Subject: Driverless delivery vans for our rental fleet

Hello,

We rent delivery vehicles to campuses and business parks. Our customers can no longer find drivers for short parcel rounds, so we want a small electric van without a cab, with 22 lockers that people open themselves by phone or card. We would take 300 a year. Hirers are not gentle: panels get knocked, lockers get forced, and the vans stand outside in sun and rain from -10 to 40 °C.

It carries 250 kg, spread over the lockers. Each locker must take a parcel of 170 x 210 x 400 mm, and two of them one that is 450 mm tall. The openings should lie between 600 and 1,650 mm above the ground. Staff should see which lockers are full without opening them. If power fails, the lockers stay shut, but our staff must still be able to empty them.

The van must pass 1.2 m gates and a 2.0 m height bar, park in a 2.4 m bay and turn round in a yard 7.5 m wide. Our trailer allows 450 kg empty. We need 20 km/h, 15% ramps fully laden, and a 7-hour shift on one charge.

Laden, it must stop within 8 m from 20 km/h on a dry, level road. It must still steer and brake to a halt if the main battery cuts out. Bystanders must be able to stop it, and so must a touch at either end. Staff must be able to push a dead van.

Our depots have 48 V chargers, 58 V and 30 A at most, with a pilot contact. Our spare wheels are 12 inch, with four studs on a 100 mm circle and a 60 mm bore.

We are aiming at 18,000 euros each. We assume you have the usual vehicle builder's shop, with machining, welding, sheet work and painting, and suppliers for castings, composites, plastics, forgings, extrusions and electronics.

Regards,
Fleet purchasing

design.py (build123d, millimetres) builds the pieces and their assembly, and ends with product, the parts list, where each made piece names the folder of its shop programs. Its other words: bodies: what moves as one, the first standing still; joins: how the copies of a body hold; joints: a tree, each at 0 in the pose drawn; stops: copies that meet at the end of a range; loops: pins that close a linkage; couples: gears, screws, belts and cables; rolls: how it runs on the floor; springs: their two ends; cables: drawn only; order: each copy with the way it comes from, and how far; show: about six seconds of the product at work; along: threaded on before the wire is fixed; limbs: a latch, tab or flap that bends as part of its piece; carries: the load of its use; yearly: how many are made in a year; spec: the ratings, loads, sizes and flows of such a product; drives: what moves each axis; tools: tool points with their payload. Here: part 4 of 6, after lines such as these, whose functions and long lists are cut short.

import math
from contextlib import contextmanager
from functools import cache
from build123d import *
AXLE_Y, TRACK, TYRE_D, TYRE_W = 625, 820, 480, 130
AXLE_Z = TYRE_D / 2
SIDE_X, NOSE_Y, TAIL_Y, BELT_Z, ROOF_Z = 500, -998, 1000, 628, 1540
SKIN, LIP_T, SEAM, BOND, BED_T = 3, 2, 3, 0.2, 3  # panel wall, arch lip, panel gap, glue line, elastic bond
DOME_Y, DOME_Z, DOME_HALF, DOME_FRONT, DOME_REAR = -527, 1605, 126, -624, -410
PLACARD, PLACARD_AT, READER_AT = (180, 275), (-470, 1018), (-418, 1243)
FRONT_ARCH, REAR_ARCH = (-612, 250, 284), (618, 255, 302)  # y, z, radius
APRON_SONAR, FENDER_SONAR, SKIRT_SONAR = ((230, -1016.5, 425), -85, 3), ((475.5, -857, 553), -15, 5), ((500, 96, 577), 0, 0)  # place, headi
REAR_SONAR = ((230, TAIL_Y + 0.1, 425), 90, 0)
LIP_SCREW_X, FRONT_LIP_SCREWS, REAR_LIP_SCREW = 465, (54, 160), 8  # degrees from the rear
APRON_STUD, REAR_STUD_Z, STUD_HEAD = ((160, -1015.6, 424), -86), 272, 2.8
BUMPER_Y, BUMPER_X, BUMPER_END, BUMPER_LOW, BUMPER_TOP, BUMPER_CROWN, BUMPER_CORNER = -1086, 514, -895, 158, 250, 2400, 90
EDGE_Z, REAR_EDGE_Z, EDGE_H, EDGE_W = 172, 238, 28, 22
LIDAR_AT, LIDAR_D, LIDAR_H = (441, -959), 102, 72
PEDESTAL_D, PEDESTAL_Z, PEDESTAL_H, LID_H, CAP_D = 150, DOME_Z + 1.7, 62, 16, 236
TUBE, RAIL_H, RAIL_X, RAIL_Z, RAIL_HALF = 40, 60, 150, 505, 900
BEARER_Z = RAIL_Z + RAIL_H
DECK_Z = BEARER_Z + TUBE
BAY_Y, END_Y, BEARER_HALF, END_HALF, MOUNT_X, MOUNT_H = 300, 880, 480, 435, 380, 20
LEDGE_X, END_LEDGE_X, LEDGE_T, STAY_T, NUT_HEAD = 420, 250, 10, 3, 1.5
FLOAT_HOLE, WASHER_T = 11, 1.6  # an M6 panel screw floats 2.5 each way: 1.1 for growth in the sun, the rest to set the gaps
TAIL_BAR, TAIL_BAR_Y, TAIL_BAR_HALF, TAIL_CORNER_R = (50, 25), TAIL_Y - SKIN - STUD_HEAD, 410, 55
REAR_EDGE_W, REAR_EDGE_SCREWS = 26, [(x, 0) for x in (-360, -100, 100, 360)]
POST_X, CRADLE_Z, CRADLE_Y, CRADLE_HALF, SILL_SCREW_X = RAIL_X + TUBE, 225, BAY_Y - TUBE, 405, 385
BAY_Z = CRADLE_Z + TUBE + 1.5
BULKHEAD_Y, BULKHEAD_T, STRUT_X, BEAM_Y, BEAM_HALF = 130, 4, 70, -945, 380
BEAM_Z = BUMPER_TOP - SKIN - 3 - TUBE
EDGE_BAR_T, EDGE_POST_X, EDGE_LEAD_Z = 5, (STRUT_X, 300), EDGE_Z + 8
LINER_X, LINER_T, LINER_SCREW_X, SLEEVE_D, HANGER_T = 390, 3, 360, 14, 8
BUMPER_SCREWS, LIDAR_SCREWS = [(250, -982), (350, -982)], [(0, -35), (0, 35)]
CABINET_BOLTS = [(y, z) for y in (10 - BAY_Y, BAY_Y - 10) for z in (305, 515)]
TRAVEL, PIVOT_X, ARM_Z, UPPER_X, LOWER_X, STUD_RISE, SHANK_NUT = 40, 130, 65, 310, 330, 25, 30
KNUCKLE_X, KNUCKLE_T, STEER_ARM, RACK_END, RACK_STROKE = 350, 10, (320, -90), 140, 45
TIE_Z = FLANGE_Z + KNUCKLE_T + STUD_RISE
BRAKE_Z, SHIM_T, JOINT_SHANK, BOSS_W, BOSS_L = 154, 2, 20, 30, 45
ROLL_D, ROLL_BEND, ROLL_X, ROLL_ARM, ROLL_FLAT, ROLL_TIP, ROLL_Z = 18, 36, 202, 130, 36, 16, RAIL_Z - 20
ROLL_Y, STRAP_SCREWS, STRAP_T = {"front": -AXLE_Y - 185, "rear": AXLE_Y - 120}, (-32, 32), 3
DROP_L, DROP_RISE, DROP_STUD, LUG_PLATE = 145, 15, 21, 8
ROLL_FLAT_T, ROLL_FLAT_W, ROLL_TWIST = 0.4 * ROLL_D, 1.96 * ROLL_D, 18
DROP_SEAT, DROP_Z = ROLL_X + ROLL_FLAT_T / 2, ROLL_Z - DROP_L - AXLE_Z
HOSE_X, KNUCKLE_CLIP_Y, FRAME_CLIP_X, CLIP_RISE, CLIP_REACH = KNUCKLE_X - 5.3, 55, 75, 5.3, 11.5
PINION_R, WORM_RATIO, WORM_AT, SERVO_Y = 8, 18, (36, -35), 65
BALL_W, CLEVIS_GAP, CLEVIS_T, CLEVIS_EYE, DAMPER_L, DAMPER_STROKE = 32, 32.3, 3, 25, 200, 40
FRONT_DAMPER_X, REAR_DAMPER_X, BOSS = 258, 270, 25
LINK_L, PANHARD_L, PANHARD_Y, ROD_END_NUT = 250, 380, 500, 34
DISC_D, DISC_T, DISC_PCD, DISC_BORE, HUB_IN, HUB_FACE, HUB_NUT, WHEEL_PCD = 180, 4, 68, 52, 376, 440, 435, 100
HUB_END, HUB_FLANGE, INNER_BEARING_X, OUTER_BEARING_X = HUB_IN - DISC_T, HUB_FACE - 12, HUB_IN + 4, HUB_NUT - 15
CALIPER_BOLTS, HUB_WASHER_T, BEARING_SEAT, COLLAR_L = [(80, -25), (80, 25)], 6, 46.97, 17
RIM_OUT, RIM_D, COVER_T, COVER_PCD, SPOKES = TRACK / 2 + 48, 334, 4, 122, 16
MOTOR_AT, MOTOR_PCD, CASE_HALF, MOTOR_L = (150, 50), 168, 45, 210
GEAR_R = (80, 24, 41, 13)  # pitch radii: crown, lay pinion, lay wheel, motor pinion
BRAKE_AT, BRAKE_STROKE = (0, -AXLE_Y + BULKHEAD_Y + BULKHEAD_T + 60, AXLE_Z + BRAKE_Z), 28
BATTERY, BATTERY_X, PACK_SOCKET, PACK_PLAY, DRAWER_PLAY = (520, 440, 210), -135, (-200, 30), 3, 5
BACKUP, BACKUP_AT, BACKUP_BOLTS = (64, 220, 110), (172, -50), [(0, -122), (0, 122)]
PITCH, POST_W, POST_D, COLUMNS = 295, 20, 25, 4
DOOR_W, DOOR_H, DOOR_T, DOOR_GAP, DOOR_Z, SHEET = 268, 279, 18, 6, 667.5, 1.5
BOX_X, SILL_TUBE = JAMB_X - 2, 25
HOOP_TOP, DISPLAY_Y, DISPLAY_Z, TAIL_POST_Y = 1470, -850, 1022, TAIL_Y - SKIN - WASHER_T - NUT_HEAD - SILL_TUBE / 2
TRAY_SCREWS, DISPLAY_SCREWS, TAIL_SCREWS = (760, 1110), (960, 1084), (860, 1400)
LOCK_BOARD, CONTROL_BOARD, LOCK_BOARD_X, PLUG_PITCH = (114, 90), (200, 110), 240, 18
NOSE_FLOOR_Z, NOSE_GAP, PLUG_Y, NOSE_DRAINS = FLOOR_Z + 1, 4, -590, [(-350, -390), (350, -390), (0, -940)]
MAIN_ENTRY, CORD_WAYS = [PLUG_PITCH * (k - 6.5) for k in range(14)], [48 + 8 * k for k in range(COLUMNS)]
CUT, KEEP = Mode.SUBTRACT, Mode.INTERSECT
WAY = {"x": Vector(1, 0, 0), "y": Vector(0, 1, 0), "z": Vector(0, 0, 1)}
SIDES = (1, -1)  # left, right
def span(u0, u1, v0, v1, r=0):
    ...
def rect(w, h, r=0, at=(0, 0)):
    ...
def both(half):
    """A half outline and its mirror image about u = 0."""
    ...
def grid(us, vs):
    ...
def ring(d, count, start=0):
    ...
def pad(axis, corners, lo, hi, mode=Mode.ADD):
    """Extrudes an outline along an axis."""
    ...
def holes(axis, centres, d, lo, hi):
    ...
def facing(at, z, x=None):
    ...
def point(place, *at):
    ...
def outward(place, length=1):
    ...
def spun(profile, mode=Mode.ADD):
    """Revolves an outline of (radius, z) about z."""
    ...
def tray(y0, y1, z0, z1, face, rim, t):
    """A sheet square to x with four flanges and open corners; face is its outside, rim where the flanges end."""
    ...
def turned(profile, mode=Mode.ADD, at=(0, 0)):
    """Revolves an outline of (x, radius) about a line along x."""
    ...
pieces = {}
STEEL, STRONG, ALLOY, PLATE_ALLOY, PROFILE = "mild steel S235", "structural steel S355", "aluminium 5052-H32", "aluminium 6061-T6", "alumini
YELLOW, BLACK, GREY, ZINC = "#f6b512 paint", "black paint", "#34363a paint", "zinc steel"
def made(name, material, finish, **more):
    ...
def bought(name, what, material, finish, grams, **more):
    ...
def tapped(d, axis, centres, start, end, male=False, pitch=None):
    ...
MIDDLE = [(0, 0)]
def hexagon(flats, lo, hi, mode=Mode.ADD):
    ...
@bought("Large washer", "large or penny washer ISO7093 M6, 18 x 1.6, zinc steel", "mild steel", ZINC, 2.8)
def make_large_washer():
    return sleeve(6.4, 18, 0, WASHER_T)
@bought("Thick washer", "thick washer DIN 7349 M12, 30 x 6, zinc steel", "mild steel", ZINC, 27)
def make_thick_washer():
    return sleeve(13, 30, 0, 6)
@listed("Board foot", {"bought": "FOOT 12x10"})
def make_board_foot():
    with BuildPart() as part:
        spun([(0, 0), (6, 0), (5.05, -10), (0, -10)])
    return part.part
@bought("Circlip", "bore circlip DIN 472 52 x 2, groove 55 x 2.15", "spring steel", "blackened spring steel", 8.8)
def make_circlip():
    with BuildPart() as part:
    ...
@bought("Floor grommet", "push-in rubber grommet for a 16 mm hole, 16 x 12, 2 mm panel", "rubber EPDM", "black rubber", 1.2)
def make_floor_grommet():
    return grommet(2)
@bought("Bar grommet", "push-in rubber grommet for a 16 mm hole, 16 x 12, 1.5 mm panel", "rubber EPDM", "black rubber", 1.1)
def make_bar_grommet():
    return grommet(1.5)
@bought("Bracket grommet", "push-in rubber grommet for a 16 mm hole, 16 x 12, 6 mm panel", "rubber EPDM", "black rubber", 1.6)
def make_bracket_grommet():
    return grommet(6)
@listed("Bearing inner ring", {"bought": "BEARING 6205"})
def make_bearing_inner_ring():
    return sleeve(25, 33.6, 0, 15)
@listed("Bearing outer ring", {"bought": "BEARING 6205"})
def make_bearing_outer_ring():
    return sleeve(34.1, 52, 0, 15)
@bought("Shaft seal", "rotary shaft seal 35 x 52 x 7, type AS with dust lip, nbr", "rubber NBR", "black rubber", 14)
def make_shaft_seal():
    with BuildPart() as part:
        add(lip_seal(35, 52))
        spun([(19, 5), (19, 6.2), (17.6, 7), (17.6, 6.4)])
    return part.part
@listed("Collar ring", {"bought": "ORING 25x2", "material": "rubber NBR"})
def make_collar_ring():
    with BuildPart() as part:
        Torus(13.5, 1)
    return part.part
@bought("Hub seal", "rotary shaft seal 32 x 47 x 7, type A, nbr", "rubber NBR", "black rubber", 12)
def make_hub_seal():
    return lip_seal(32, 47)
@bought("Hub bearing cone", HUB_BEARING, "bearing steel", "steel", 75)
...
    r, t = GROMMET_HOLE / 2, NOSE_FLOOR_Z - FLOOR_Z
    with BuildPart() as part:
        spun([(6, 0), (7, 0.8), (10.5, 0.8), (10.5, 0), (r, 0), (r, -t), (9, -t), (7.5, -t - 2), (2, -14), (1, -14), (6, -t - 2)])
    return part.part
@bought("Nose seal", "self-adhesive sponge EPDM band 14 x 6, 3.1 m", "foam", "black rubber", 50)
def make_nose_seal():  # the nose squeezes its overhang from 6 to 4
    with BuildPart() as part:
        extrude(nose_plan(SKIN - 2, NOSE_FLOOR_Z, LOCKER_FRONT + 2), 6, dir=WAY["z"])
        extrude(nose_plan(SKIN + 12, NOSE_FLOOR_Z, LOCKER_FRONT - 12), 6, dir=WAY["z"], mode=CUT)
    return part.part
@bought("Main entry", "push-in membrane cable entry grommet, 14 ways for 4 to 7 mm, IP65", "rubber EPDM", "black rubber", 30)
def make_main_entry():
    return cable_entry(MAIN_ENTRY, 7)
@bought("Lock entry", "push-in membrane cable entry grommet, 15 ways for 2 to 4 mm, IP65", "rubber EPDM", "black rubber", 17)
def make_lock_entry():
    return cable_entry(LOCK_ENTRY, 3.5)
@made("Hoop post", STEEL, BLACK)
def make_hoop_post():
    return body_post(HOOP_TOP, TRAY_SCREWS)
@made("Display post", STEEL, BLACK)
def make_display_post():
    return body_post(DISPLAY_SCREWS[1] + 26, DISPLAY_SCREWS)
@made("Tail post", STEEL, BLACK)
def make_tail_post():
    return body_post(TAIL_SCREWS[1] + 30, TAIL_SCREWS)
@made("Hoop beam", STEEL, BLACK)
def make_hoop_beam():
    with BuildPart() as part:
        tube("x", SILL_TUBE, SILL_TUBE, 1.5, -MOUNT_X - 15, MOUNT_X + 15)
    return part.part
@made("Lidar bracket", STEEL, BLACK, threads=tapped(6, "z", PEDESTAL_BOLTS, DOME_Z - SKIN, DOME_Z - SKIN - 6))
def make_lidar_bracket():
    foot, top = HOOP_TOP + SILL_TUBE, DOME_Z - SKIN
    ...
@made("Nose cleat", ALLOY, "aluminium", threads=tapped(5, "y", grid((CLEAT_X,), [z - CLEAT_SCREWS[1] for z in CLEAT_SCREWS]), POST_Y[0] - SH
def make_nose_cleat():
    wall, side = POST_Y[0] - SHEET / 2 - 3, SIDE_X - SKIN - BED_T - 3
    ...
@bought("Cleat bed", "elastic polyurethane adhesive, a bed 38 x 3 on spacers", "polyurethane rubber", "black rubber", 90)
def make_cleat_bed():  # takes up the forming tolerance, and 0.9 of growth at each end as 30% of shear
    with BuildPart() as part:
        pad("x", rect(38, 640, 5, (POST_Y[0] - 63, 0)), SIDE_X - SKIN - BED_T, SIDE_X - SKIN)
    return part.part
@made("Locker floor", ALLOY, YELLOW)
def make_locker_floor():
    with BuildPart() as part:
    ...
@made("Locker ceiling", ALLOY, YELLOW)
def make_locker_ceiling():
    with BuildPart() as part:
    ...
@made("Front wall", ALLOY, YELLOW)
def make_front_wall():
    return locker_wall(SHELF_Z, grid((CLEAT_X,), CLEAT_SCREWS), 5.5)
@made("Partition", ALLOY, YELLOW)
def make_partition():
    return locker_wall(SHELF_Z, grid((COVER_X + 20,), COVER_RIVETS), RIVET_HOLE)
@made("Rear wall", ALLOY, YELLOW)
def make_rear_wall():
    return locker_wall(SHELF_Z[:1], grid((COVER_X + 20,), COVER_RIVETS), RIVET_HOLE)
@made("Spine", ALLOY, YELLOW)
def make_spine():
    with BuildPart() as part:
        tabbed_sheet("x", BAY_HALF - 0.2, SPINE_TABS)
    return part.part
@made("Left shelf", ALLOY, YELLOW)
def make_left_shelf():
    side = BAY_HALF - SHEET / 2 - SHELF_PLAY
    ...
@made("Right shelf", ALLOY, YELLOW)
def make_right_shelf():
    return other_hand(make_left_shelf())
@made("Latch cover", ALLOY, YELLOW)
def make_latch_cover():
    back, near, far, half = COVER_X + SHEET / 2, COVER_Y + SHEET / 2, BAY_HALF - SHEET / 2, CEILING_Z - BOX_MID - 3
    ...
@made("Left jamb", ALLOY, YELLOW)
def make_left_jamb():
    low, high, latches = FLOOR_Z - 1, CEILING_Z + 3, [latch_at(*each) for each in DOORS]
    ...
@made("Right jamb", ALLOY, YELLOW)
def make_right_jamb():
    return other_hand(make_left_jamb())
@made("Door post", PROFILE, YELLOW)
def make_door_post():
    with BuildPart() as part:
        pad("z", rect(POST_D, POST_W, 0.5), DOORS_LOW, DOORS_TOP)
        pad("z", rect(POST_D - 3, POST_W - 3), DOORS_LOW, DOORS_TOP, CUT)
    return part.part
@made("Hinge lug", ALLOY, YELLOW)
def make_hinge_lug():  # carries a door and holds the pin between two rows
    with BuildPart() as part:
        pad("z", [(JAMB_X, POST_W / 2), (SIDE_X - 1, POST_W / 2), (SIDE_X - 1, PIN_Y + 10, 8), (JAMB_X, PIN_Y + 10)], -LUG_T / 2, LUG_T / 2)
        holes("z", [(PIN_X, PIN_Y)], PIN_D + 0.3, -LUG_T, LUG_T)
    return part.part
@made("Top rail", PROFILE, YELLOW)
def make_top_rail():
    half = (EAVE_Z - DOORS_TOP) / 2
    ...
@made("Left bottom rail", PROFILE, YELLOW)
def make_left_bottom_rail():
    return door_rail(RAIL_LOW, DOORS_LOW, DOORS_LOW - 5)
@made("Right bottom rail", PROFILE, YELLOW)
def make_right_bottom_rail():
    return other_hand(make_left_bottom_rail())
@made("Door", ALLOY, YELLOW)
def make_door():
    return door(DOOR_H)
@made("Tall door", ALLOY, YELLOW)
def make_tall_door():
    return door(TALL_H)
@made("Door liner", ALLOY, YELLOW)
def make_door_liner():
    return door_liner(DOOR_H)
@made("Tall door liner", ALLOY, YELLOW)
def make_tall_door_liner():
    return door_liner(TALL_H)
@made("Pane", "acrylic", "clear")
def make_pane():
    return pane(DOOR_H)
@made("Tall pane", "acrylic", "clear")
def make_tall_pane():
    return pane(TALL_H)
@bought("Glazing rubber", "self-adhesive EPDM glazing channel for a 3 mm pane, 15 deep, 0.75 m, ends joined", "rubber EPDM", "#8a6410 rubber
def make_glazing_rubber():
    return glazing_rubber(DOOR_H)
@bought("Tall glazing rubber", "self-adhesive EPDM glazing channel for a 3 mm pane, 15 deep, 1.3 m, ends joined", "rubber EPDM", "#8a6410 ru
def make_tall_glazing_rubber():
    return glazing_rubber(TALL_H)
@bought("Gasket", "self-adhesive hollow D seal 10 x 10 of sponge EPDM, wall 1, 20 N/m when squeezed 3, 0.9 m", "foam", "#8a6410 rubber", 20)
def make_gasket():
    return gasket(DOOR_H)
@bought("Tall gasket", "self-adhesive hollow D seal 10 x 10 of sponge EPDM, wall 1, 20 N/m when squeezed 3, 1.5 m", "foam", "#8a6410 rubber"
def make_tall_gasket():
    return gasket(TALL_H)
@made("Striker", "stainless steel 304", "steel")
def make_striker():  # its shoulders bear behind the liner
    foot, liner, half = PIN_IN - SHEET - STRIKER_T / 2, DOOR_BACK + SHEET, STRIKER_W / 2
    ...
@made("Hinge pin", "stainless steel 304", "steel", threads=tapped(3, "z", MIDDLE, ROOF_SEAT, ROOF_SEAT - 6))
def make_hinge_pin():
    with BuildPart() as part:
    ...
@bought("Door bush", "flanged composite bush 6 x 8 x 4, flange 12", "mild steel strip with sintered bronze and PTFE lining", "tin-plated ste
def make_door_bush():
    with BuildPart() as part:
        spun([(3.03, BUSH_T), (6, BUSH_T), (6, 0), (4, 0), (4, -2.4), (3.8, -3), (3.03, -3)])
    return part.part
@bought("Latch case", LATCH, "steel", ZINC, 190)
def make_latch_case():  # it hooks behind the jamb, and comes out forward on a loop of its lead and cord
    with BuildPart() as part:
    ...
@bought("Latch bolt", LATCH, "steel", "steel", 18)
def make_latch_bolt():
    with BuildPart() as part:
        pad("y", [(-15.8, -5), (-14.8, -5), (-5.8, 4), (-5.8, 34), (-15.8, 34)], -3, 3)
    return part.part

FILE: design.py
# ======== Electrics. A unit's size is length, width, height; it stands on z = 0 with its sockets on top.
UNIT_SIZES = {"Traction controller": (190, 150, 65), "Contactor": (60, 56, 65), "Breaker": (80, 40, 65), "Branch breaker": (80, 27, 65), "Charge breaker": (80, 27, 65),
              "Precharge relay": (60, 40, 65), "Charge relay": (60, 40, 65), "Converter 24V": (90, 74, 34), "Converter 12V": (90, 74, 34), "Servo driver": (90, 74, 30),
              "Computer": (260, 200, 95), "Router": (110, 80, 32), "RTK receiver": (110, 80, 36), "Network switch": (150, 70, 30), "Release head": (74, 24, 53)}
CABINET_UNITS = [("Traction controller", 200, 410), ("Contactor", 50, 470), ("Precharge relay", -4, 470), ("Charge relay", -50, 470), ("Breaker", 50, 350), ("Charge breaker", 13, 350),
                 *(("Branch breaker", -17 - 30 * k, 350) for k in range(3)), ("Converter 24V", -135, 472), ("Converter 12V", -135, 348), ("Servo driver", -235, 472), ("Servo driver", -235, 348)]
TRAY_UNITS = [("Computer", -190, 1010), ("Router", 80, 1070), ("RTK receiver", 260, 1070), ("Network switch", 170, 960), ("Release head", LOCK_BOARD_X + CORD_WAYS[-1] + 4, 950)]
BOARDS = [("Lock board", LOCK_BOARD_X, 810, LOCK_BOARD), ("Lock board", -LOCK_BOARD_X, 810, LOCK_BOARD), ("Control board", 0, 810, CONTROL_BOARD)]
CABINET_X, CABINET_DEPTH, CABINET_HALF, CABINET_Z, LID_OVER = POST_X + TUBE / 2 + NUT_HEAD, 120, 320, (275, 545), SHEET + 0.4
SOCKET_H, GLAND_X, GLAND_Y, LID_HOLES = 10, CABINET_X + 78, (-235, -182, -138, -94, -50, 40, 120, 200), grid((CABINET_X + CABINET_DEPTH - 12,), (340, 480))
TRAY_Y = DOME_Y - SILL_TUBE / 2 - NUT_HEAD - 4


def ears(name):
    l, w, _ = UNIT_SIZES[name]
    return grid((-l / 2 - 7, l / 2 + 7), (-w / 3, w / 3) if w > 100 else (0,))


def board_holes(size):
    middle = grid((0,), (18 - size[1] / 2, size[1] / 2 - 18)) if size == CONTROL_BOARD else []  # they take the push of the plugs
    return grid((5 - size[0] / 2, size[0] / 2 - 5), (5 - size[1] / 2, size[1] / 2 - 5)) + middle


def unit(name, fins=0):
    l, w, h = UNIT_SIZES[name]
    with BuildPart() as part:
        pad("z", rect(l + 28, w - 8, 5), 0, 3)
        pad("z", rect(l, w, 4), 0, h)
        for y in (s * (w / 2 - 8 - 8 * k) for s in SIDES for k in range(fins)):
            pad("z", rect(l, 4, 0, (0, y)), h - 10, h, CUT)
        pad("z", rect(l, 16), h, h + SOCKET_H)  # row of keyed sockets
        holes("z", ears(name), 4.5, 0, 3)
    return part.part


@bought("Traction controller", "PMSM motor controller 48 V 200 A peak, CAN, with 24 V logic supply, safe torque off input and separately fed holding brake output", "aluminium", "aluminium", 2600)
def make_traction_controller():
    return unit("Traction controller", 6)


@bought("Contactor", "DC contactor 48 V 200 A with mirror contact, coil 24 V 5 W", "PA6", "black plastic", 450)
def make_contactor():
    return unit("Contactor")


@bought("Breaker", "two-pole DC circuit breaker 80 V 100 A", "PA6", "grey plastic", 250)
def make_breaker():
    return unit("Breaker")


@bought("Branch breaker", "two-pole DC circuit breaker 80 V 20 A", "PA6", "grey plastic", 170)
def make_branch_breaker():
    return unit("Branch breaker")


@bought("Charge breaker", "two-pole DC circuit breaker 80 V 32 A", "PA6", "grey plastic", 170)
def make_charge_breaker():
    return unit("Charge breaker")


@bought("Charge relay", "two-pole DC relay 80 V 50 A, coil 24 V 3 W", "PA6", "black plastic", 190)
def make_charge_relay():
    return unit("Charge relay")


@bought("Precharge relay", "precharge relay 80 V 10 A with 47 ohm resistor, coil 24 V 2 W", "PA6", "black plastic", 160)
def make_precharge_relay():
    return unit("Precharge relay")


@bought("Converter 24V", "DC-DC converter 48 to 24 V 20 A, fused", "aluminium", "aluminium", 450)
def make_converter_24v():
    return unit("Converter 24V", 2)


@bought("Converter 12V", "DC-DC converter 48 to 12 V 10 A, fused", "aluminium", "aluminium", 420)
def make_converter_12v():
    return unit("Converter 12V", 2)


@bought("Servo driver", "servo driver 48 V 10 A, 30 A peak, CAN, fused, with quick-stop input", "aluminium", BLACK, 300)
def make_servo_driver():
    return unit("Servo driver", 2)


@bought("Computer", "vehicle computer 24 V 200 W, six cores and graphics card, with fans", "aluminium", "dark grey paint", 5200)
def make_computer():
    return unit("Computer", 9)


@bought("Router", "5G router 12 V 8 W with inside aerials and radio stop receiver, two NC stop contacts and a reset contact", "aluminium", BLACK, 380)
def make_router():
    return unit("Router")


@bought("RTK receiver", "RTK receiver with six-axis inertial unit 12 V 4 W", "aluminium", "aluminium", 400)
def make_rtk_receiver():
    return unit("RTK receiver")


@bought("Network switch", "Ethernet switch 24 V 5 W, with power for three lidars", "aluminium", BLACK, 350)
def make_network_switch():
    return unit("Network switch")


RELEASE_RINGS = [8 * (k + 0.5) for k in range(-COLUMNS, COLUMNS)]


@bought("Release head", "bracket with eight ring pulls for PTFE-lined Bowden cords", "PA6", "red plastic", 120)
def make_release_head():  # a ring opens one column of lockers without power; the rings are drawn fixed
    l, w, h = UNIT_SIZES["Release head"]
    with BuildPart() as part:
        pad("z", rect(l + 28, w - 8, 5), 0, 3)
        pad("z", rect(l, w, 4), 0, h)
        for x in RELEASE_RINGS:
            turned(rect(2.5, 2.5, 0, (x, 12)), at=(w / 2 + 12, TRAY_Y - PLUG_Y))
        holes("z", ears("Release head"), 4.5, 0, 3)
    return part.part


CABINET_SCREWS = [(y - v, z + u) for name, y, z in CABINET_UNITS for u, v in ears(name)]
UNIT_SCREWS = [(x + u, z + v) for name, x, z in TRAY_UNITS for u, v in ears(name)]
BOARD_SCREWS = [(x + u, z + v) for _, x, z, size in BOARDS for u, v in board_holes(size)]


@made("Cabinet", ALLOY, "aluminium")
def make_cabinet():  # its four corners are filled with polyurethane sealant and drawn open
    with BuildPart() as part:
        tray(-CABINET_HALF, CABINET_HALF, *CABINET_Z, CABINET_X, CABINET_X + CABINET_DEPTH, 2)
        holes("x", CABINET_BOLTS, 6.6, CABINET_X, CABINET_X + 2)
        holes("z", grid((GLAND_X,), GLAND_Y), 25.3, CABINET_Z[1] - 2, CABINET_Z[1])
        holes("y", LID_HOLES, 3.3, -CABINET_HALF, CABINET_HALF)
    return part.part


@made("Cabinet lid", ALLOY, "aluminium")
def make_cabinet_lid():
    over, rim = LID_OVER, CABINET_X + CABINET_DEPTH
    with BuildPart() as part:
        tray(-CABINET_HALF - over, CABINET_HALF + over, CABINET_Z[0] - over, CABINET_Z[1] + over, rim + 3.5, rim - 21, SHEET)
        holes("y", LID_HOLES, 4.6, -400, 400)
    return part.part


def cabinet_rim(inset):
    return span(inset - CABINET_HALF, CABINET_HALF - inset, CABINET_Z[0] + inset, CABINET_Z[1] - inset, 3)


@made("Cabinet seal", "foam", "black rubber")
def make_cabinet_seal():  # the lid squeezes it from 3 to 2
    with BuildPart() as part:
        pad("x", cabinet_rim(0), 0, 3)
        pad("x", cabinet_rim(12), 0, 3, CUT)
    return part.part


@made("Heat plate", PLATE_ALLOY, "aluminium", threads=tapped(4, "x", CABINET_SCREWS, 6, 0))
def make_heat_plate():
    with BuildPart() as part:
        pad("x", span(-308, 308, CABINET_Z[0] + 10, CABINET_Z[1] - 10, 5), 0, 6)
        holes("x", CABINET_BOLTS, 6.6, 0, 6)
        holes("x", CABINET_SCREWS, 4, 0, 6)
    return part.part


@bought("Cable gland", "nylon cable gland M25 x 1.5 with multi-hole seal, IP68", "PA6", "black plastic", 20, threads=tapped(25, "z", MIDDLE, 0, -10, True, 1.5))
def make_cable_gland():
    with BuildPart() as part:
        hexagon(32, 0, 6)
        spun([(0, -10), (12.5, -10), (12.5, 6), (15, 6), (15, 28, 5), (0, 28)])
        holes("z", MIDDLE, 17, -10, 28)
    return part.part


@bought("Gland nut", "gland lock nut M25 x 1.5, nylon", "PA6", "black plastic", 3, threads=tapped(25, "z", MIDDLE, -2, -8, pitch=1.5))
def make_gland_nut():
    with BuildPart() as part:
        hexagon(32, -8, -2)
        holes("z", MIDDLE, 25, -8, -2)
    return part.part


@made("Computer tray", PLATE_ALLOY, "aluminium", threads=tapped(4, "y", UNIT_SCREWS, 0, 4) + tapped(3, "y", BOARD_SCREWS, 0, 4))
def make_computer_tray():
    with BuildPart() as part:
        pad("y", span(-MOUNT_X - 14, MOUNT_X + 14, TRAY_SCREWS[0] - 18, TRAY_SCREWS[1] + 18, 6), 0, 4)
        pad("y", rect(220, 160, 15, TRAY_UNITS[0][1:]), 0, 4, CUT)
        holes("y", grid((-MOUNT_X, MOUNT_X), TRAY_SCREWS), 6.6, 0, 4)
        holes("y", UNIT_SCREWS, 4, 0, 4)
        holes("y", BOARD_SCREWS, 3, 0, 4)
    return part.part


DISPLAY_HOLES = grid((-220, 220), (-60, 60))


@made("Display carrier", ALLOY, BLACK)
def make_display_carrier():
    with BuildPart() as part:
        pad("z", rect(2 * MOUNT_X + 28, 170, 6), -3, 0)
        pad("z", rect(380, 90, 15), -3, 0, CUT)
        holes("z", grid((-MOUNT_X, MOUNT_X), [z - DISPLAY_Z for z in DISPLAY_SCREWS]), 6.6, -3, 0)
        holes("z", DISPLAY_HOLES, 4.5, -3, 0)
    return part.part


@bought("Display", "one-colour LED matrix display 480 x 160, 5 mm pitch, 12 V 30 W", "PC", "#7fc4cc plastic", 1500, threads=tapped(4, "z", DISPLAY_HOLES, 0, 9))
def make_display():
    with BuildPart() as part:
        pad("z", rect(480, 160, 3), 0, 45)
        pad("z", rect(50, 16, 2), -10, 0)  # keyed socket
        holes("z", DISPLAY_HOLES, 4, 0, 9)
    return part.part


@bought("Aerial", "helical RTK GNSS aerial 28 x 55, 5 V, SMA", "ABS", "black plastic", 25)
def make_aerial():
    with BuildPart() as part:
        spun([(0, -55), (4, -55), (4, -48), (14, -48), (14, 0, 2), (0, 0)])
    return part.part


def board(size):
    with BuildPart() as part:
        pad("z", rect(*size), 0, 1.6)
        holes("z", board_holes(size), 3.2, 0, 1.6)
    return part.part


@made("Lock board", "FR4", "green")
def make_lock_board():
    return board(LOCK_BOARD)


@made("Control board", "FR4", "green")
def make_control_board():
    return board(CONTROL_BOARD)


# ======== Assembly. Copies are placed in the order in which they go together. Screws and studs without a lock nut get thread locker.
places, bodies, order = {}, {"frame": []}, []
joins, joints, loops, stops, couples, springs, limbs, drives, cables = [], [], [], [], [], [], [], [], []
benches, exits = [order], [()]
X, Y, Z = WAY.values()


def copy(name, place, body="frame"):
    places.setdefault(name, []).append(place)
    bodies.setdefault(body, []).append(f"{name}-{len(places[name])}")
    return bodies[body][-1]


def fit(copies, *moves, **more):
    """One step. The moves lead from the copies' place outward."""
    benches[-1].append({"put": copies, **({"path": [list(m) for m in moves + exits[-1]]} if moves and benches[-1] else {}), **more})
    return copies


def put(name, place, *moves, body="frame"):
    return fit([copy(name, place, body)], *moves)[0]


def put_all(name, spots, *moves, body="frame"):
    return fit([copy(name, place, body) for place in spots], *moves)


@contextmanager
def way_out(*moves):
    """The rest of the way into the open, for the steps inside."""
    exits.append(moves)
    yield
    exits.pop()


@contextmanager
def group(name, *moves, **more):
    """What is built on a bench of its own, and then fitted as one."""
    benches.append([])
    with way_out():
        yield
    steps = benches.pop()
    fit(["@" + name], *moves, **more)
    benches[-1].insert(-1, {"group": name, "steps": steps})


def join(how, one, *others):
    joins.extend([one, other, how] for other in others)


def joint(name, kind, on, at, axis, reach=None, moves=None, **more):
    joints.append({"name": name, "type": kind, "on": on, "moves": moves or name, "at": list(at), "axis": list(axis), **({"range": reach} if reach else {}), **more})


def loop(a, b, at, axis=None):
    loops.append({"between": [a, b], "at": list(at), **({"axis": list(axis)} if axis else {"type": "ball", "axis": [0, 0, 1]})})


STANDARDS = {"Hex bolt": "ISO4017 M", "Button screw": "ISO7380 M", "Cap screw": "ISO4762 M", "Tapping screw": "TAPPING ", "Lock nut": "ISO7040 M", "Thin nut": "ISO4035 M"}

def screws(kind, d, length, seats, out, body="frame", clear=3):
    name = f"{kind} {d}x{length}"
    pieces[name] = {"bought": f"{STANDARDS[kind]}{d}x{length}"}
    return put_all(name, [facing(at, out) for at in seats], out * (length + clear), body=body)


def panel_screws(kind, length, seats, out):
    """M6 screws with large washers, on plastic or over oversize holes."""
    put_all("Large washer", [facing(at, out) for at in seats], out * 10)
    screws(kind, 6, length, [Vector(at) + out * WASHER_T for at in seats], out)


def nuts(kind, d, seats, out, body="frame", travel=26):
    pieces[f"{kind} {d}"] = {"bought": f"{STANDARDS[kind]}{d}"}
    return put_all(f"{kind} {d}", [facing(at, out) for at in seats], out * travel, body=body)


def rivet_nuts(hosts, seats, out, name="Rivet nut", faced=False):
    """A faced nut has a large washer bonded on its head, for a panel with oversize holes to slide on."""
    set_ = put_all(name, [facing(at, out) for at in seats], out * 20)
    for host, nut in zip(hosts, set_):
        join("crimp", nut, host)
    if faced:
        for nut, washer in zip(set_, put_all("Large washer", [facing(Vector(at) + out * NUT_HEAD, out) for at in seats], out * 20)):
            join("glue", nut, washer)


def eye_bolt(at, out, body="frame", clear=3):
    cheek = out * (CLEVIS_GAP / 2 + CLEVIS_T)
    screws("Hex bolt", 10, 55, [at + cheek], out, body, clear)
    nuts("Lock nut", 10, [at - cheek], -out, body, min(30, 16 + clear))


def sprung(s, rear=False):
    """A wheel's height is held by its spring, on the seat of the damper's rod."""
    return {"holds_by": [f"Damper {part}-{1 + SIDES.index(s) + 2 * rear}" for part in ("spring", "rod")]}


HAND = {1: "left", -1: "right"}
TURN = {1: Rot(0, 0, 0), -1: Rot(0, 0, 180)}  # a left piece goes to the right end for end,
FLIP = {1: Rot(0, 0, 0), -1: Rot(0, 180, 0)}  # or upside down
FRONT, REAR = Pos(0, -AXLE_Y, AXLE_Z), Pos(0, AXLE_Y, AXLE_Z)
TOP_EYE_Z = BEARER_Z - CLEVIS_EYE
FRONT_EYE_Z = AXLE_Z + ARM_Z + BOSS / 2 + CLEVIS_EYE
TOWER_X = FRONT_DAMPER_X - math.sqrt(DAMPER_L**2 - (TOP_EYE_Z - FRONT_EYE_Z) ** 2)


def weld_frame():
    half = TUBE / 2
    rails = put_all("Rail", [Pos(s * RAIL_X, 0, RAIL_Z + RAIL_H / 2) for s in SIDES])
    names = {-END_Y: "End bearer", -AXLE_Y: "Axle bearer", -BAY_Y: "Bay bearer", BAY_Y: "Bay bearer", AXLE_Y: "Axle bearer", END_Y: "Tail bearer"}
    bearers = {y: put(name, Pos(0, y, BEARER_Z + half), Z * 60) for y, name in names.items()}
    for each in bearers.values():
        join("weld", each, *rails)
    posts, bars = {}, {}
    for end, name in ((-1, "Front post"), (1, "Rear post")):
        posts[end] = put_all(name, [Pos(s * POST_X, end * BAY_Y, 0) for s in SIDES], Z * -100)
        for post, rail in zip(posts[end], rails):
            join("weld", post, rail, bearers[end * BAY_Y])
        bars[end] = put("Cradle bar", Pos(0, end * CRADLE_Y, CRADLE_Z + half), Z * -150)
        join("weld", bars[end], *posts[end])
    walls = put_all("Bulkhead", [FRONT * TURN[s] * Pos(0, BULKHEAD_Y, 0) for s in SIDES], Z * -400)
    for wall in walls:
        join("weld", wall, *rails)
    for tie in put_all("Cradle tie", [Pos(s * STRUT_X, 0, CRADLE_Z + half) for s in SIDES], Z * -150):
        join("weld", tie, walls[0], bars[-1])
    horns = put_all("Bumper horn", [Pos(s * STRUT_X, 0, BEAM_Z + half) for s in SIDES], Y * -200)
    beam = put("Bumper beam", Pos(0, BEAM_Y, BEAM_Z + half), Y * -60)
    for horn in horns:
        join("weld", horn, walls[1], beam)
    plates = put_all("Bumper plate", [Pos(0, 0, BEAM_Z + TUBE + 1.5) * FLIP[s] * Pos(0, 0, -1.5) for s in SIDES], Y * -120)
    edge_posts = put_all("Edge post", [Pos(*at) for at in both(grid(EDGE_POST_X, (BEAM_Y,)))], Z * -40)
    join("weld", beam, *plates, *edge_posts, *put_all("Apron stay", [aimed(*APRON_STUD, 0, s) * Rot(-90, 0, 0) for s in SIDES], Y * -120))
    join("weld", put("Edge bar", Pos(), Z * -40), *edge_posts)
    for s, plate in zip(SIDES, plates):
        for name, host in (("Fender stay", plate), ("Arch stay", bearers[-AXLE_Y]), ("Skirt stay", bearers[END_Y])):
            join("weld", host, put(name, Pos(s * LIP_SCREW_X, 0, 0), X * s * 60))
    hangers = put_all("Tail hanger", [Pos(s * RAIL_X, 0, 0) for s in SIDES], Y * 120)
    join("weld", put("Tail bar", Pos(0, TAIL_BAR_Y, REAR_EDGE_Z), Y * 60), *hangers)
    for s, rail, post, hanger in zip(SIDES, rails, posts[1], hangers):
        join("weld", hanger, rail, bearers[END_Y])
        join("weld", post, *put_all("Clevis", [facing((s * POST_X, BAY_Y + half, AXLE_Z + z), Y, Z) for z in (-ARM_Z, ARM_Z)], Y * 60))
        for y, x in ((-AXLE_Y, TOWER_X), (AXLE_Y, REAR_DAMPER_X)):
            join("weld", bearers[y], put("Clevis", facing((s * x, y, BEARER_Z), -Z, X), Z * -60))
    stub = put("Panhard stub", Pos(-POST_X, 0, AXLE_Z), Y * 60)
    join("weld", stub, posts[1][1], put("Clevis", facing((half - POST_X, PANHARD_Y, AXLE_Z), X, Y), X * 60))
    floor, play = put("Undertray", Pos(0, 0, CRADLE_Z + TUBE), X * -900), (PACK_PLAY + DRAWER_PLAY) / 2
    join("weld", floor, *bars.values(), *put_all("Drawer guide", [Pos(BATTERY_X, -play, BAY_Z) * TURN[s] * Pos(0, DRAWER_HALF + play, 0) for s in SIDES], X * -700))
    rivet_nuts([bars[end] for end in SIDES for s in SIDES], [(s * SILL_SCREW_X, end * CRADLE_Y, CRADLE_Z) for end in SIDES for s in SIDES], -Z, faced=True)
    for s, rail in zip(SIDES, rails):
        rivet_nuts([rail] * len(STRAP_Y), [(s * RAIL_X, y, RAIL_Z) for y in STRAP_Y], -Z, "Large rivet nut")
    rivet_nuts([posts[1 if y > 0 else -1][0] for y, _ in CABINET_BOLTS], [(POST_X + half, y, z) for y, z in CABINET_BOLTS], X)


def fit_damper(name, carrier, low, high, s, kind, *moves):
    up = (high - low).normalized()
    place, rod = facing(low, up, Y.cross(up)), name + " rod"
    tube_, rod_, spring, *_ = fit([copy("Damper tube", place, name), copy("Damper rod", place, rod), copy("Damper spring", place, name),
                                   copy("Damper ball", Pos(low), carrier), copy("Damper ball", Pos(high))], *moves)
    with way_out(Z * 90, X * s * 400):
        eye_bolt(low, Y if low.Y < 0 else -Y, carrier, 30)
    with way_out(Z * -25, X * s * 40, Z * -35, X * s * 360):
        eye_bolt(high, Y, clear=30)
    joint(name + " eye", kind, "frame", high, Y, moves=rod)
    joint(name, "slide", rod, low + up * 120, up, **({"reach": [-DAMPER_STROKE, DAMPER_STROKE], **sprung(s, rear=True)} if kind == "ball" else {}))
    loop(name, carrier, low, Y if kind == "hinge" else None)
    springs.append({"copy": spring, "from": [name, list(low + up * 32)], "to": [rod, list(low + up * 168)]})


def fit_tie_rod(s):
    out, knuckle, tie = X * s, f"{HAND[s]} knuckle", f"{HAND[s]} tie rod"
    inner, outer = (point(RACK, s * x, 0, 0) for x in (RACK_END, STEER_ARM[0]))
    with group(tie, out * 40):
        put("Tie rod", Pos((inner + outer) / 2), body=tie)
        nuts("Thin nut", 16, [inner + out * SHANK_NUT], -out, tie)
        fit([copy("Rack joint housing", Pos(inner) * TURN[s], "steering"), copy("Rack joint stud", Pos(inner) * TURN[s], tie)], out * -45)
        nuts("Thin nut", 16, [outer - out * SHANK_NUT], out, tie)
        fit([copy("Ball joint housing", facing(outer, -Z, out), tie), copy("Ball joint stud", facing(outer, -Z, out), knuckle)], out * 45)
    joint(tie, "ball", "steering", inner, Z)
    loop(tie, knuckle, outer)


def fit_hub(name, place, s, wheel):
    hub_ = put(name, place, body=wheel)
    join("press", hub_, *put_all("Wheel stud", [facing(point(place, HUB_FLANGE, *c), X * -s) for c in ring(WHEEL_PCD, 4)], X * -s * 100, body=wheel))
    return hub_


def fit_disc(place, s, wheel):
    put("Brake disc", place, X * -s * 30, body=wheel)
    screws("Button screw", 8, 16, [point(place, HUB_END, *c) for c in ring(DISC_PCD, 4, 45)], X * -s, wheel)  # class 10.9 at 20 kN: friction holds 400 Nm, the brake gives 311


def fit_bearing(place, x, way, inner, outer, move, rings=("Bearing inner ring", "Bearing outer ring")):
    seat = facing(point(place, x, 0, 0), X * way)
    return fit([copy(rings[0], seat, inner), copy(rings[1], seat, outer)], move)


def fit_nut_and_caliper(axle, s, shaft, carrier):
    put("Hub washer", facing(point(axle, s * HUB_NUT, 0, 0), X * s), X * s * 45, body=shaft)
    nuts("Lock nut", 16, [point(axle, s * (HUB_NUT + HUB_WASHER_T), 0, 0)], X * s, shaft, 40)
    put("Caliper", axle * FLIP[s], Y * 60, body=carrier)
    screws("Hex bolt", 8, 20, [point(axle, s * KNUCKLE_X, *c) for c in CALIPER_BOLTS], X * -s, carrier)


RACK = FRONT * Pos(0, STEER_ARM[1], TIE_Z)
WHEEL_TURN = Rot(18, 0, 0)


def fit_steering():
    with group("steering unit", Z * 117, X * 900):
        housing, rack, pinion, worm = fit([copy("Steering housing", RACK), copy("Steering rack", RACK, "steering"), copy("Steering pinion", RACK, "steering pinion"), copy("Steering worm", RACK, "steering rotor")])
        motor = fit([copy("Steering motor", RACK), copy("Steering rotor", RACK, "steering rotor")], Y * 40)
        screws("Cap screw", 5, 16, [point(RACK, x, SERVO_Y + 8, z) for x, z in SERVO_SCREWS], Y)
        for s in SIDES:
            fit_tie_rod(s)
    screws("Hex bolt", 8, 20, [point(FRONT, x, -BULKHEAD_Y - BULKHEAD_T, TIE_Z) for x in (-45, 45)], -Y)
    for s in SIDES:
        nuts("Lock nut", 12, [point(RACK, s * STEER_ARM[0], 0, -STUD_RISE - KNUCKLE_T)], -Z, f"{HAND[s]} knuckle", 18)
    joint("steering", "slide", "frame", RACK.position, X, [-RACK_STROKE, RACK_STROKE])
    joint("steering pinion", "hinge", "frame", point(RACK, 0, PINION_Y, 0), Z)
    joint("steering rotor", "hinge", "frame", point(RACK, WORM_AT[0], SERVO_Y, WORM_AT[1]), Y)
    stops.extend({"joint": "steering", "at": s * RACK_STROKE, "between": [rack, housing]} for s in SIDES)
    couples.append({"follows": "steering pinion", "drive": "steering", "ratio": math.degrees(1 / PINION_R), "between": [pinion, rack], "unit": True})
    couples.append({"follows": "steering rotor", "drive": "steering pinion", "ratio": WORM_RATIO, "between": [worm, pinion], "unit": True})
    drives.append({"joint": "steering", "by": motor, "rated": 1490, "peak": 4500, "speed": 55})  # 0.95 and 2.9 Nm x 18 x 0.7 on an 8 mm pinion


def fit_hose_clip(at, out, body="frame"):
    put("Hose clip", facing(at, out, -Z), out * 20, body=body)
    screws("Button screw", 5, 8, [at + out * 1.6], out, body)


def fit_front_corner(s):
    side, out, axle = HAND[s], X * s, FRONT * TURN[s]
    knuckle, wheel, taper = f"{side} knuckle", f"{side} front wheel", ("Hub bearing cone", "Hub bearing cup")
    upper, lower = point(axle, UPPER_X, 0, ARM_Z), point(axle, LOWER_X, 0, -ARM_Z)
    with way_out(Z * -200):
        fit_hose_clip(point(FRONT, s * FRAME_CLIP_X, BULKHEAD_Y, FRAME_CLIPS[0][1]), -Y)
    with group(f"{side} corner", out * 450):
        upright = put(f"{side.title()} knuckle", FRONT, body=knuckle)
        stub = put("Stub axle", axle, out * 30, body=knuckle)
        join("weld", stub, upright)
        fit_hose_clip(point(FRONT, s * KNUCKLE_X, *KNUCKLE_CLIP[0]), -out, knuckle)
        for level, name, ball in ((1, "upper", upper), (-1, "lower", lower)):
            arm, pivot = f"{side} {name} wishbone", axle * Pos(PIVOT_X, 0, level * ARM_Z)
            with group(arm, Z * -level * 40, out * -300):
                barrel = put("Pivot tube", pivot, body=arm)
                plate = put(f"{name.title()} wishbone", pivot, out * 30, body=arm)
                boss = put("Wishbone boss", Pos(ball - out * SHANK_NUT) * TURN[s], out * 40, body=arm)
                join("weld", plate, barrel, boss)
                if level > 0:
                    join("weld", boss, put("Clevis", axle * Pos(FRONT_DAMPER_X, 0, ARM_Z + BOSS / 2), Z * 30, body=arm))
                    join("weld", plate, put("Link lug", Pos(0, ROLL_Y["front"] + ROLL_ARM, AXLE_Z) * TURN[s], Z * 30, body=arm))
                for end in SIDES:
                    join("press", barrel, put("Pivot bush", facing(pivot.position + Y * end * PIVOT_HALF, Y * end), Y * end * 25, body=arm))
                put("Pivot spindle", pivot * Rot(0, 0, 90), Y * 270)
                seat, heel = facing(ball, Z * level, out), ball - out * (SHANK_NUT + BOSS_L)
                fit([copy("Wishbone joint housing", seat, arm), copy("Wishbone joint stud", seat, knuckle)], out * 80)
                with way_out(Z * 40):
                    put("Thick washer", facing(heel, -out), out * -26, body=arm)
                    nuts("Lock nut", 12, [heel - out * 6], -out, arm, 20)
            nuts("Lock nut", 12, [ball + Z * level * (STUD_RISE + KNUCKLE_T)], Z * level, knuckle)
        with group(f"{side} front hub", out * 100):
            hub_ = fit_hub("Front hub", axle * WHEEL_TURN, s, wheel)
            _, outer_cup = fit_bearing(axle, OUTER_BEARING_X, s, knuckle, wheel, out * 60, taper)
            put("Bearing spacer", axle, out * -60, body=knuckle)
            _, inner_cup = fit_bearing(axle, INNER_BEARING_X + 15, -s, knuckle, wheel, out * -30, taper)
            join("press", hub_, outer_cup, inner_cup, put("Hub seal", facing(point(axle, HUB_END + 7, 0, 0), -out), out * -30, body=wheel))
            fit_disc(axle * WHEEL_TURN, s, wheel)
        fit_nut_and_caliper(FRONT, s, knuckle, knuckle)
        join("press", hub_, put("Grease cap", facing(point(axle, HUB_FACE + 6, 0, 0), out), out * 40, body=wheel))
    for end in SIDES:
        seats = lambda y: [facing(point(FRONT, s * PIVOT_X, end * y, z), Y * end) for z in (-ARM_Z, ARM_Z)]
        put_all("Pivot shim", seats(SPINDLE_HALF), out * 450)
        put_all("Pivot shim", seats(BULKHEAD_Y + BULKHEAD_T), Y * end * 10)
        put_all("Pivot screw", seats(BULKHEAD_Y + BULKHEAD_T + SHIM_T), Y * end * 40)
    swing = math.degrees(math.asin(TRAVEL / (LOWER_X - PIVOT_X)))
    joint(f"{side} lower wishbone", "hinge", "frame", point(axle, PIVOT_X, 0, -ARM_Z), Y * -s, [-swing, swing], **sprung(s))
    joint(f"{side} upper wishbone", "hinge", "frame", point(axle, PIVOT_X, 0, ARM_Z), Y * -s)
    joint(knuckle, "ball", f"{side} lower wishbone", lower, (upper - lower).normalized())
    joint(wheel, "hinge", knuckle, point(axle, TRACK / 2, 0, 0), X)
    loop(knuckle, f"{side} upper wishbone", upper)


def fit_roll_bar(end, carriers, aside, *moves):
    """The bar turns in its bushes with the left link, and its right half twists against that with the right one."""
    bar, place = f"{end} anti-roll bar", Pos(0, ROLL_Y[end], ROLL_Z)
    mounts = [place * Pos(s * RAIL_X, 0, 0) for s in SIDES]
    with group(bar, Z * -5, *moves):
        spring = put("Anti-roll bar", place, body=bar)
        for s in SIDES:
            put_all("Bar bush", [at * FLIP[s] for at in mounts], Z * s * 30)
        put_all("Bar strap", mounts, Z * -50)
    screws("Hex bolt", 8, 25, [point(at, 0, y, RAIL_Z - ROLL_Z - NUT_HEAD - STRAP_T) for at in mounts for y in STRAP_SCREWS], -Z)
    joint(bar, "hinge", "frame", mounts[0].position, X)
    for s, arm, carrier in zip(SIDES, (bar, f"{bar} twist"), carriers):
        link, top = f"{HAND[s]} {end} drop link", place * Pos(s * (DROP_SEAT + DROP_RISE), ROLL_ARM, 0) * TURN[s]
        low = top * Pos(0, 0, -DROP_L)
        _, stud, _ = fit([copy("Drop link", top, link), copy("Drop link stud", top, bar), copy("Drop link stud", low, carrier)], X * s * (DROP_STUD + 1), aside, X * s * 300)
        with way_out(Z * -55, Y * -40, X * s * 400):
            nut = nuts("Lock nut", 10, [point(top, -DROP_RISE - ROLL_FLAT_T, 0, 0)], X * -s, bar, 16)
        with way_out(Z * 90, Y * -40, X * s * 400):
            nuts("Lock nut", 10, [point(low, -DROP_RISE - LUG_PLATE, 0, 0)], X * -s, carrier, 16)
        joint(link, "ball", arm, top.position, X)
        loop(link, carrier, low.position)
    right_half = [[-2 * ROLL_X, -ROLL_ARM, -ROLL_ARM], [0, 2 * ROLL_ARM, ROLL_ARM]]
    limbs.append({"name": arm, "of": spring, "box": right_half, "at": list(place.position), "axis": list(X), "range": [-ROLL_TWIST, ROLL_TWIST], "with": [stud, *nut]})


def fit_front_axle():
    for s in SIDES:
        fit_front_corner(s)
    fit_steering()
    fit_roll_bar("front", [f"{HAND[s]} upper wishbone" for s in SIDES], Z * 45, Y * -400)
    for s in SIDES:
        fit_damper(f"{HAND[s]} front damper", f"{HAND[s]} upper wishbone", Vector(s * FRONT_DAMPER_X, -AXLE_Y, FRONT_EYE_Z), Vector(s * TOWER_X, -AXLE_Y, TOP_EYE_Z), s, "hinge", X * -s * 32.5, Y * 60, X * s * 50, Y * 60, Z * -40, X * s * 350)


def fit_link(name, bar, start, end, bolt, *moves, leads=False):
    along = (end - start).normalized()
    with group(name, *moves):
        put(bar, facing((start + end) / 2, along.cross(bolt), along), body=name)
        for at, out, carrier in ((start, -along, "frame"), (end, along, "rear axle")):
            nuts("Thin nut", 12, [at - out * ROD_END_NUT], out, name)
            eye = facing(at, out.cross(bolt), out)
            fit([copy("Rod end body", eye, name), copy("Rod end ball", eye, carrier)], out * 35)
    eye_bolt(end, bolt, "rear axle")
    joint(name, "ball", "frame", start, bolt)
    if leads:
        joint("rear axle", "ball", name, end, bolt)
    else:
        loop(name, "rear axle", end)
    return start, bolt


def fit_rear_axle():
    axle, rotor = "rear axle", "traction rotor"
    with group("rear axle with links", Y * 60, X * -50, Z * -400):
        housing, crown, lay, pinion, *shafts = fit([copy("Axle housing", REAR, axle), copy("Differential", REAR, "drive"), copy("Lay shaft", REAR, "lay shaft"), copy("Input pinion", REAR, rotor),
                                                    *(copy("Half shaft", REAR * TURN[s] * WHEEL_TURN, f"{HAND[s]} rear wheel") for s in SIDES)])
        motor = fit([copy("Traction motor", REAR, axle), copy("Traction rotor", REAR, rotor)], X * 40, Y * 200)
        screws("Cap screw", 8, 20, [point(REAR, CASE_HALF + 10, *c) for c in on_motor(MOTOR_PCD, 4, 63)], X, axle)
        fit([copy("Holding brake", REAR, axle), copy("Holding brake disc", REAR, rotor)], X * 54, Y * 200)
        screws("Cap screw", 6, 50, [point(REAR, MOTOR_END + 40, *c) for c in on_motor(112, 3)], X, axle)
        put("Motor encoder", REAR, X * 25, Y * 200, body=axle)
        screws("Button screw", 4, 10, [point(REAR, MOTOR_END + 43, *c) for c in on_motor(56, 2)], X, axle)
        for s, shaft in zip(SIDES, shafts):
            wheel, place, out = f"{HAND[s]} rear wheel", REAR * TURN[s] * WHEEL_TURN, X * s
            join("press", shaft, fit_bearing(place, AXLE_BEARING_X, s, wheel, axle, out * 130)[0])
            join("snap", put("Circlip", facing(point(place, AXLE_BEARING_X + 15, 0, 0), out), out * 120, body=axle), housing)  # it takes the wheel's outward pull
            join("press", housing, put("Shaft seal", facing(point(place, AXLE_BEARING_X + 19, 0, 0), out), out * 120, body=axle))
            put("Seal collar", place, out * 120, body=wheel)
            put("Collar ring", facing(point(place, HUB_END - RING_SEAT[1] / 2, 0, 0), out), out * 120, body=wheel)
            put("Hub key", place * Pos(HUB_IN + 28, 8.5, 0) * Rot(-90, 0, 0), point(place, 0, 20, 0) - place.position, body=wheel)
            with group(f"{HAND[s]} rear hub", out * 110):
                fit_hub("Rear hub", place, s, wheel)
                fit_disc(place, s, wheel)
            fit_nut_and_caliper(REAR, s, wheel, axle)
            couples.append({"follows": wheel, "drive": "drive", "ratio": 1, "between": [shaft, crown], "unit": True})  # in a bend the differential lets the wheels differ
        eyes = [fit_link(f"{HAND[s]} {name} link", "Trailing link", point(REAR, s * POST_X, LINK_Y - LINK_L, z), point(REAR, s * POST_X, LINK_Y, z), X * -s, Y * -60, leads=s > 0 > z)
                for s in SIDES for name, z in (("lower", -ARM_Z), ("upper", ARM_Z))]
        eyes.append(fit_link("panhard rod", "Panhard rod", Vector(PANHARD_X, PANHARD_Y, AXLE_Z), Vector(PANHARD_X + PANHARD_L, PANHARD_Y, AXLE_Z), Z, Y * -250))
    for at, bolt in reversed(eyes):
        with way_out(*([Y * -60] if bolt == Z else []), Z * -250):
            eye_bolt(at, bolt)
    fit_roll_bar("rear", [axle, axle], Vector(0, 50, 20), Z * -20, X * -750)
    joint("drive", "hinge", axle, REAR.position, X)
    joint("lay shaft", "hinge", axle, point(REAR, 0, *LAY_AT), X)
    joint(rotor, "hinge", axle, point(REAR, CASE_HALF, *MOTOR_AT), X)
    couples.append({"follows": "lay shaft", "drive": "drive", "ratio": -GEAR_R[0] / GEAR_R[1], "between": [lay, crown], "unit": True})
    couples.append({"follows": rotor, "drive": "lay shaft", "ratio": -GEAR_R[2] / GEAR_R[3], "between": [pinion, lay], "unit": True})
    drives.append({"joint": "drive", "by": motor, "rated": 119, "peak": 359, "speed": 1656, "brake": True})
    for s in SIDES:
        joint(f"{HAND[s]} rear wheel", "hinge", axle, point(REAR, s * AXLE_BEARING_X, 0, 0), X)
        fit_damper(f"{HAND[s]} rear damper", axle, point(REAR, s * REAR_DAMPER_X, 0, REAR_EYE_Z), Vector(s * REAR_DAMPER_X, AXLE_Y, TOP_EYE_Z), s, "ball", X * s * 40, Y * 60, Z * 20, X * s * 280)


def fit_service_brake():
    place = Pos(*BRAKE_AT)
    with group("brake unit", Y * 40, X * 700):
        put("Brake bracket", place)
        actuator = fit([copy("Brake actuator", place), copy("Brake push rod", place, "brake")], X * 40)
        _, piston = fit([copy("Master cylinder", place), copy("Master piston", place, "brake")], X * -90)
        join("press", actuator[1], piston)
        screws("Cap screw", 8, 25, [point(place, -8, *c) for c in BRAKE_BOLTS], -X)
    screws("Hex bolt", 8, 20, [point(place, -55, -56, z) for z in (-45, 45)], Y)
    nuts("Lock nut", 8, [point(place, -55, -60 - BULKHEAD_T, z) for z in (-45, 45)], -Y, travel=15)
    joint("brake", "slide", "frame", point(place, 20, 0, 0), -X, [0, BRAKE_STROKE])
    stops.extend({"joint": "brake", "at": at, "between": actuator[::-1]} for at in (0, BRAKE_STROKE))
    drives.append({"joint": "brake", "by": actuator, "rated": 1500, "peak": 2000, "speed": 95})


BACKUP_PLACE = Pos(*BACKUP_AT, BAY_Z)


def fit_backup():
    """It is reached from the right with the drawer out."""
    with way_out(Z * 20, X * -700):
        put("Backup battery", BACKUP_PLACE, Z * 5)
        screws("Hex bolt", 6, 16, [point(BACKUP_PLACE, *c, 4) for c in BACKUP_BOLTS], Z)
    nuts("Lock nut", 6, [point(BACKUP_PLACE, *c, -1.5) for c in BACKUP_BOLTS], -Z)


def fit_battery():
    place = Pos(BATTERY_X, 0, BAY_Z)
    with group("battery drawer", X * -650):
        put("Battery drawer", place)
        put("Battery", place * Pos(0, 0, 2), Z * 90)
        put_all("Pack shim", [place * Pos(x, -BATTERY[1] / 2, z) for x, z in PACK_BOLTS], Z * 200)
        for s, wall in zip(SIDES, (DRAWER_HALF, DRAWER_HALF + PACK_PLAY)):
            screws("Button screw", 8, 16, [point(place, x, s * wall, z) for x, z in PACK_BOLTS], Y * s)
    screws("Hex bolt", 8, 20, [point(place, x, DRAWER_HALF + 3, z) for x, z in LOCK_BOLTS], Y)  # they draw it against the rear guide


def fit_wheels():
    rolling = []
    for end, axle in (("front", FRONT), ("rear", REAR)):
        for s in SIDES:
            wheel, place, out = f"{HAND[s]} {end} wheel", axle * TURN[s] * WHEEL_TURN, X * s
            with group(wheel, out * 250):
                rim = put("Wheel", place, body=wheel)
                tyre = fit([copy("Tyre", place, wheel)], in_place="opened")[0]  # levered over the flange
                join("press", tyre, rim)  # air holds the beads on their seats; the valve is left out
                put("Hub cap", place, out * 80, body=wheel)
                put("Wheel cover", place, out * 80, body=wheel)
                screws("Button screw", 5, 12, [point(place, RIM_OUT + COVER_T, *c) for c in ring(COVER_PCD, 4, 45)], out, wheel)
            put_all("Wheel nut", [facing(point(place, RIM_OUT - CONE_H, *c), out) for c in ring(WHEEL_PCD, 4)], out * 80, body=wheel)
            rolling.append([wheel, tyre])
    return rolling


CABINET_PLACES = [facing((CABINET_X + 8, y, z), X, Z) for _, y, z in CABINET_UNITS]
TRAY_PLACES = [facing((x, TRAY_Y, z), -Y, X) for _, x, z in TRAY_UNITS]
BOARD_PLACES = [facing((x, TRAY_Y - 10, z), -Y, X) for _, x, z, _ in BOARDS]
DISPLAY_PLACE = facing((0, DISPLAY_Y - SILL_TUBE / 2 - NUT_HEAD - 3, DISPLAY_Z), -Y, X)
READER_PLACE = aimed((SIDE_X, *READER_AT), 0, 0, -1)
ROOF_LIDAR = Pos(0, DOME_Y, PEDESTAL_Z + PEDESTAL_H + LID_H)


def fit_cabinet():
    with group("cabinet", X * 350):
        put("Cabinet", Pos())
        with group("heat plate", X * 150):
            put("Heat plate", Pos(CABINET_X + 2, 0, 0))
            fit([copy(name, place) for (name, *_), place in zip(CABINET_UNITS, CABINET_PLACES)], X * 30)
            screws("Button screw", 4, 8, [(CABINET_X + 11, *c) for c in CABINET_SCREWS], X)
        glands = [Pos(GLAND_X, y, CABINET_Z[1]) for y in GLAND_Y]
        put_all("Cable gland", glands, Z * 20)
        put_all("Gland nut", glands, Z * -9, X * 100)
    with way_out(X * 300):
        screws("Hex bolt", 6, 25, [(CABINET_X + 8, *c) for c in CABINET_BOLTS], X)
    with group("cabinet lid", X * 200):
        join("glue", put("Cabinet lid", Pos()), put("Cabinet seal", Pos(CABINET_X + CABINET_DEPTH - 1, 0, 0), X * -40))
    for end in SIDES:
        screws("Tapping screw", 4.2, 13, [(x, end * (CABINET_HALF + LID_OVER), z) for x, z in LID_HOLES], Y * end)


def fit_sonars(panel, sonar, sides):
    for s in sides:
        place = aimed(*sonar, s)
        join("glue", panel, put("Sonar", place, outward(place, 80)))


def fit_lidar(place):
    fit([copy("Lidar body", place), copy("Lidar window", place)], Z * 120, Y * -200)


def fit_bumpers():
    with group("bumper", Z * 2, Y * -250):
        bumper = put("Bumper", Pos())
        centre = Pos(0, BUMPER_Y + BUMPER_CROWN, BUMPER_TOP + BOND / 2)
        grilles = put_all("Grille", [centre * Rot(0, 0, s * (GRILLE_FROM + GRILLE_TO) / 2 - 90) * Pos(GRILLE_R, 0) for s in SIDES], Z * 30)
        join("glue", bumper, *grilles, put("Plinth", Pos(), Z * 120), put("Front contact edge", Pos(), Y * -220))
        put("Number plate", PLATE_PLACE, Y * -60)
        out = outward(PLATE_PLACE)
        screws("Button screw", 6, 16, [point(PLATE_PLACE, *c, SHEET) for c in PLATE_SCREWS], out)
        nuts("Lock nut", 6, [point(PLATE_PLACE, *c, -SKIN) for c in PLATE_SCREWS], -out, travel=200)
    with way_out(Z * 100, Y * -200):
        panel_screws("Button screw", 16, [(s * x, y, BUMPER_TOP) for s in SIDES for x, y in BUMPER_SCREWS], Z)
    nuts("Lock nut", 6, [(s * x, y, BEAM_Z + TUBE) for s in SIDES for x, y in BUMPER_SCREWS], -Z, travel=80)
    for s in SIDES:
        place = Pos(s * LIDAR_AT[0], LIDAR_AT[1], BUMPER_TOP)
        fit_lidar(place)
        with way_out(Z * -120):
            screws("Cap screw", 5, 16, [point(place, *c, -SKIN - 3) for c in LIDAR_SCREWS], -Z)
    back = TAIL_BAR_Y + TAIL_BAR[0]
    put("Bar grommet", facing((REAR_LEAD_X, TAIL_BAR_Y, REAR_EDGE_Z), -Y), Y * -20, Z * -200)
    put("Rear contact edge", Pos(0, back, REAR_EDGE_Z), Y * 100)
    with way_out(Z * -200):
        screws("Button screw", 6, 12, [(x, back - TAIL_BAR_T, REAR_EDGE_Z) for x, _ in REAR_EDGE_SCREWS], -Y, clear=TAIL_BAR[0] + 3)


def fit_liners():
    for s in SIDES:
        with way_out(Z * -50, X * s * 200):
            put_all("Wheel liner", [Pos(s * LINER_X, end * AXLE_Y, AXLE_Z) * TURN[s] for end in SIDES], Z * -10)
            screws("Tapping screw", 4.8, 13, [(s * LINER_SCREW_X, end * AXLE_Y, BEARER_Z - LINER_T) for end in SIDES], -Z)


def fit_ledge(panel, name, hand, seats, move):
    """Each panel is bonded to a ledge of its own with methacrylate. The ledge is bolted to the frame, and stays hold the panel's lower part."""
    shelf = put(name, Pos(0, 0, DECK_Z + LEDGE_T / 2) * hand, move)
    join("glue", panel, shelf)
    join("press", shelf, *put_all("Ledge insert", [Pos(*at, DECK_Z + LEDGE_T) for at in seats], Z * 40))


def fit_flanks():
    under = CRADLE_Z - NUT_HEAD - WASHER_T - LEDGE_T
    for s in SIDES:
        side = HAND[s].title()
        with group(f"{HAND[s]} flank", X * s * 200):
            sill = put(f"{side} sill", Pos())
            join("glue", sill, put(f"{side} inset", Pos(), X * -s * 100), put("Sill ledge", Pos(0, 0, under + LEDGE_T / 2) * FLIP[s], X * -s * 100))
        with way_out(Z * -100):
            panel_screws("Hex bolt", 30, [(s * SILL_SCREW_X, end * CRADLE_Y, under) for end in SIDES], -Z)


def fit_aprons():
    front, rear = [aimed(*APRON_STUD, 0, s) for s in SIDES], [on_tail(s * RAIL_X, REAR_STUD_Z) * Pos(0, 0, -SKIN) for s in SIDES]
    for end, name, shelf, sonar, studs, stay in ((-1, "Apron", "Apron ledge", APRON_SONAR, front, 5), (1, "Rear apron", "Tail ledge", REAR_SONAR, rear, HANGER_T)):
        seats = both([(END_LEDGE_X, end * END_Y)])
        with group(name.lower(), Y * end * 300):
            panel = put(name, Pos())
            fit_ledge(panel, shelf, Pos(), seats, Y * -end * 150)
            fit_sonars(panel, sonar, SIDES)
            join("glue", panel, *put_all("Panel stud", studs, Y * -end * 200))
            if end < 0:
                join("glue", panel, put("Badge housing", Pos(), Y * -100))
        for s, seat, stud in zip(SIDES, seats, studs):
            with way_out(X * s * 400):
                panel_screws("Hex bolt", 50, [(*seat, BEARER_Z)], -Z)
            with way_out(Y * (100 if end < 0 else -20), Z * -500):
                nuts("Lock nut", 6, [point(stud, 0, 0, -STUD_HEAD - stay)], -outward(stud), travel=20)


def fit_wings():
    """Each fender and skirt comes off sideways by itself, with the body in place."""
    for end, name, wing, sonar, arch_, angles in ((-1, "front", "fender", FENDER_SONAR, FRONT_ARCH, FRONT_LIP_SCREWS), (1, "rear", "skirt", SKIRT_SONAR, REAR_ARCH, [REAR_LIP_SCREW])):
        for s in SIDES:
            side, seats = HAND[s].title(), [(s * x, y) for x, y in ledge_screws(end)]
            with group(f"{HAND[s]} {wing}", X * s * 26, Vector(s * 200, 40 * (end < 0), 0)):
                panel = put(f"{side} {wing}", Pos())
                fit_ledge(panel, f"{name.title()} ledge", FLIP[s], seats, Vector(-s * 200, 60, 0))
                fit_sonars(panel, sonar, (s,))
                join("glue", panel, put(f"{side} {name} lip", Pos(), X * -s * 200))
            for (x, y), moves in zip(seats, ([Z * -500], [X * s * 200], [X * -s * 120, Z * -500])):
                length, under = (55, BEARER_Z - LINER_T) if abs(y) == AXLE_Y else (50, BEARER_Z)
                with way_out(Z * -35, *moves):
                    panel_screws("Hex bolt", length, [(x, y, under)], -Z)
            for seat in (on_arch(*arch_, angle, s * LIP_SCREW_X) for angle in angles):
                put("Lip screw", seat, outward(seat, 15), X * s * 100)
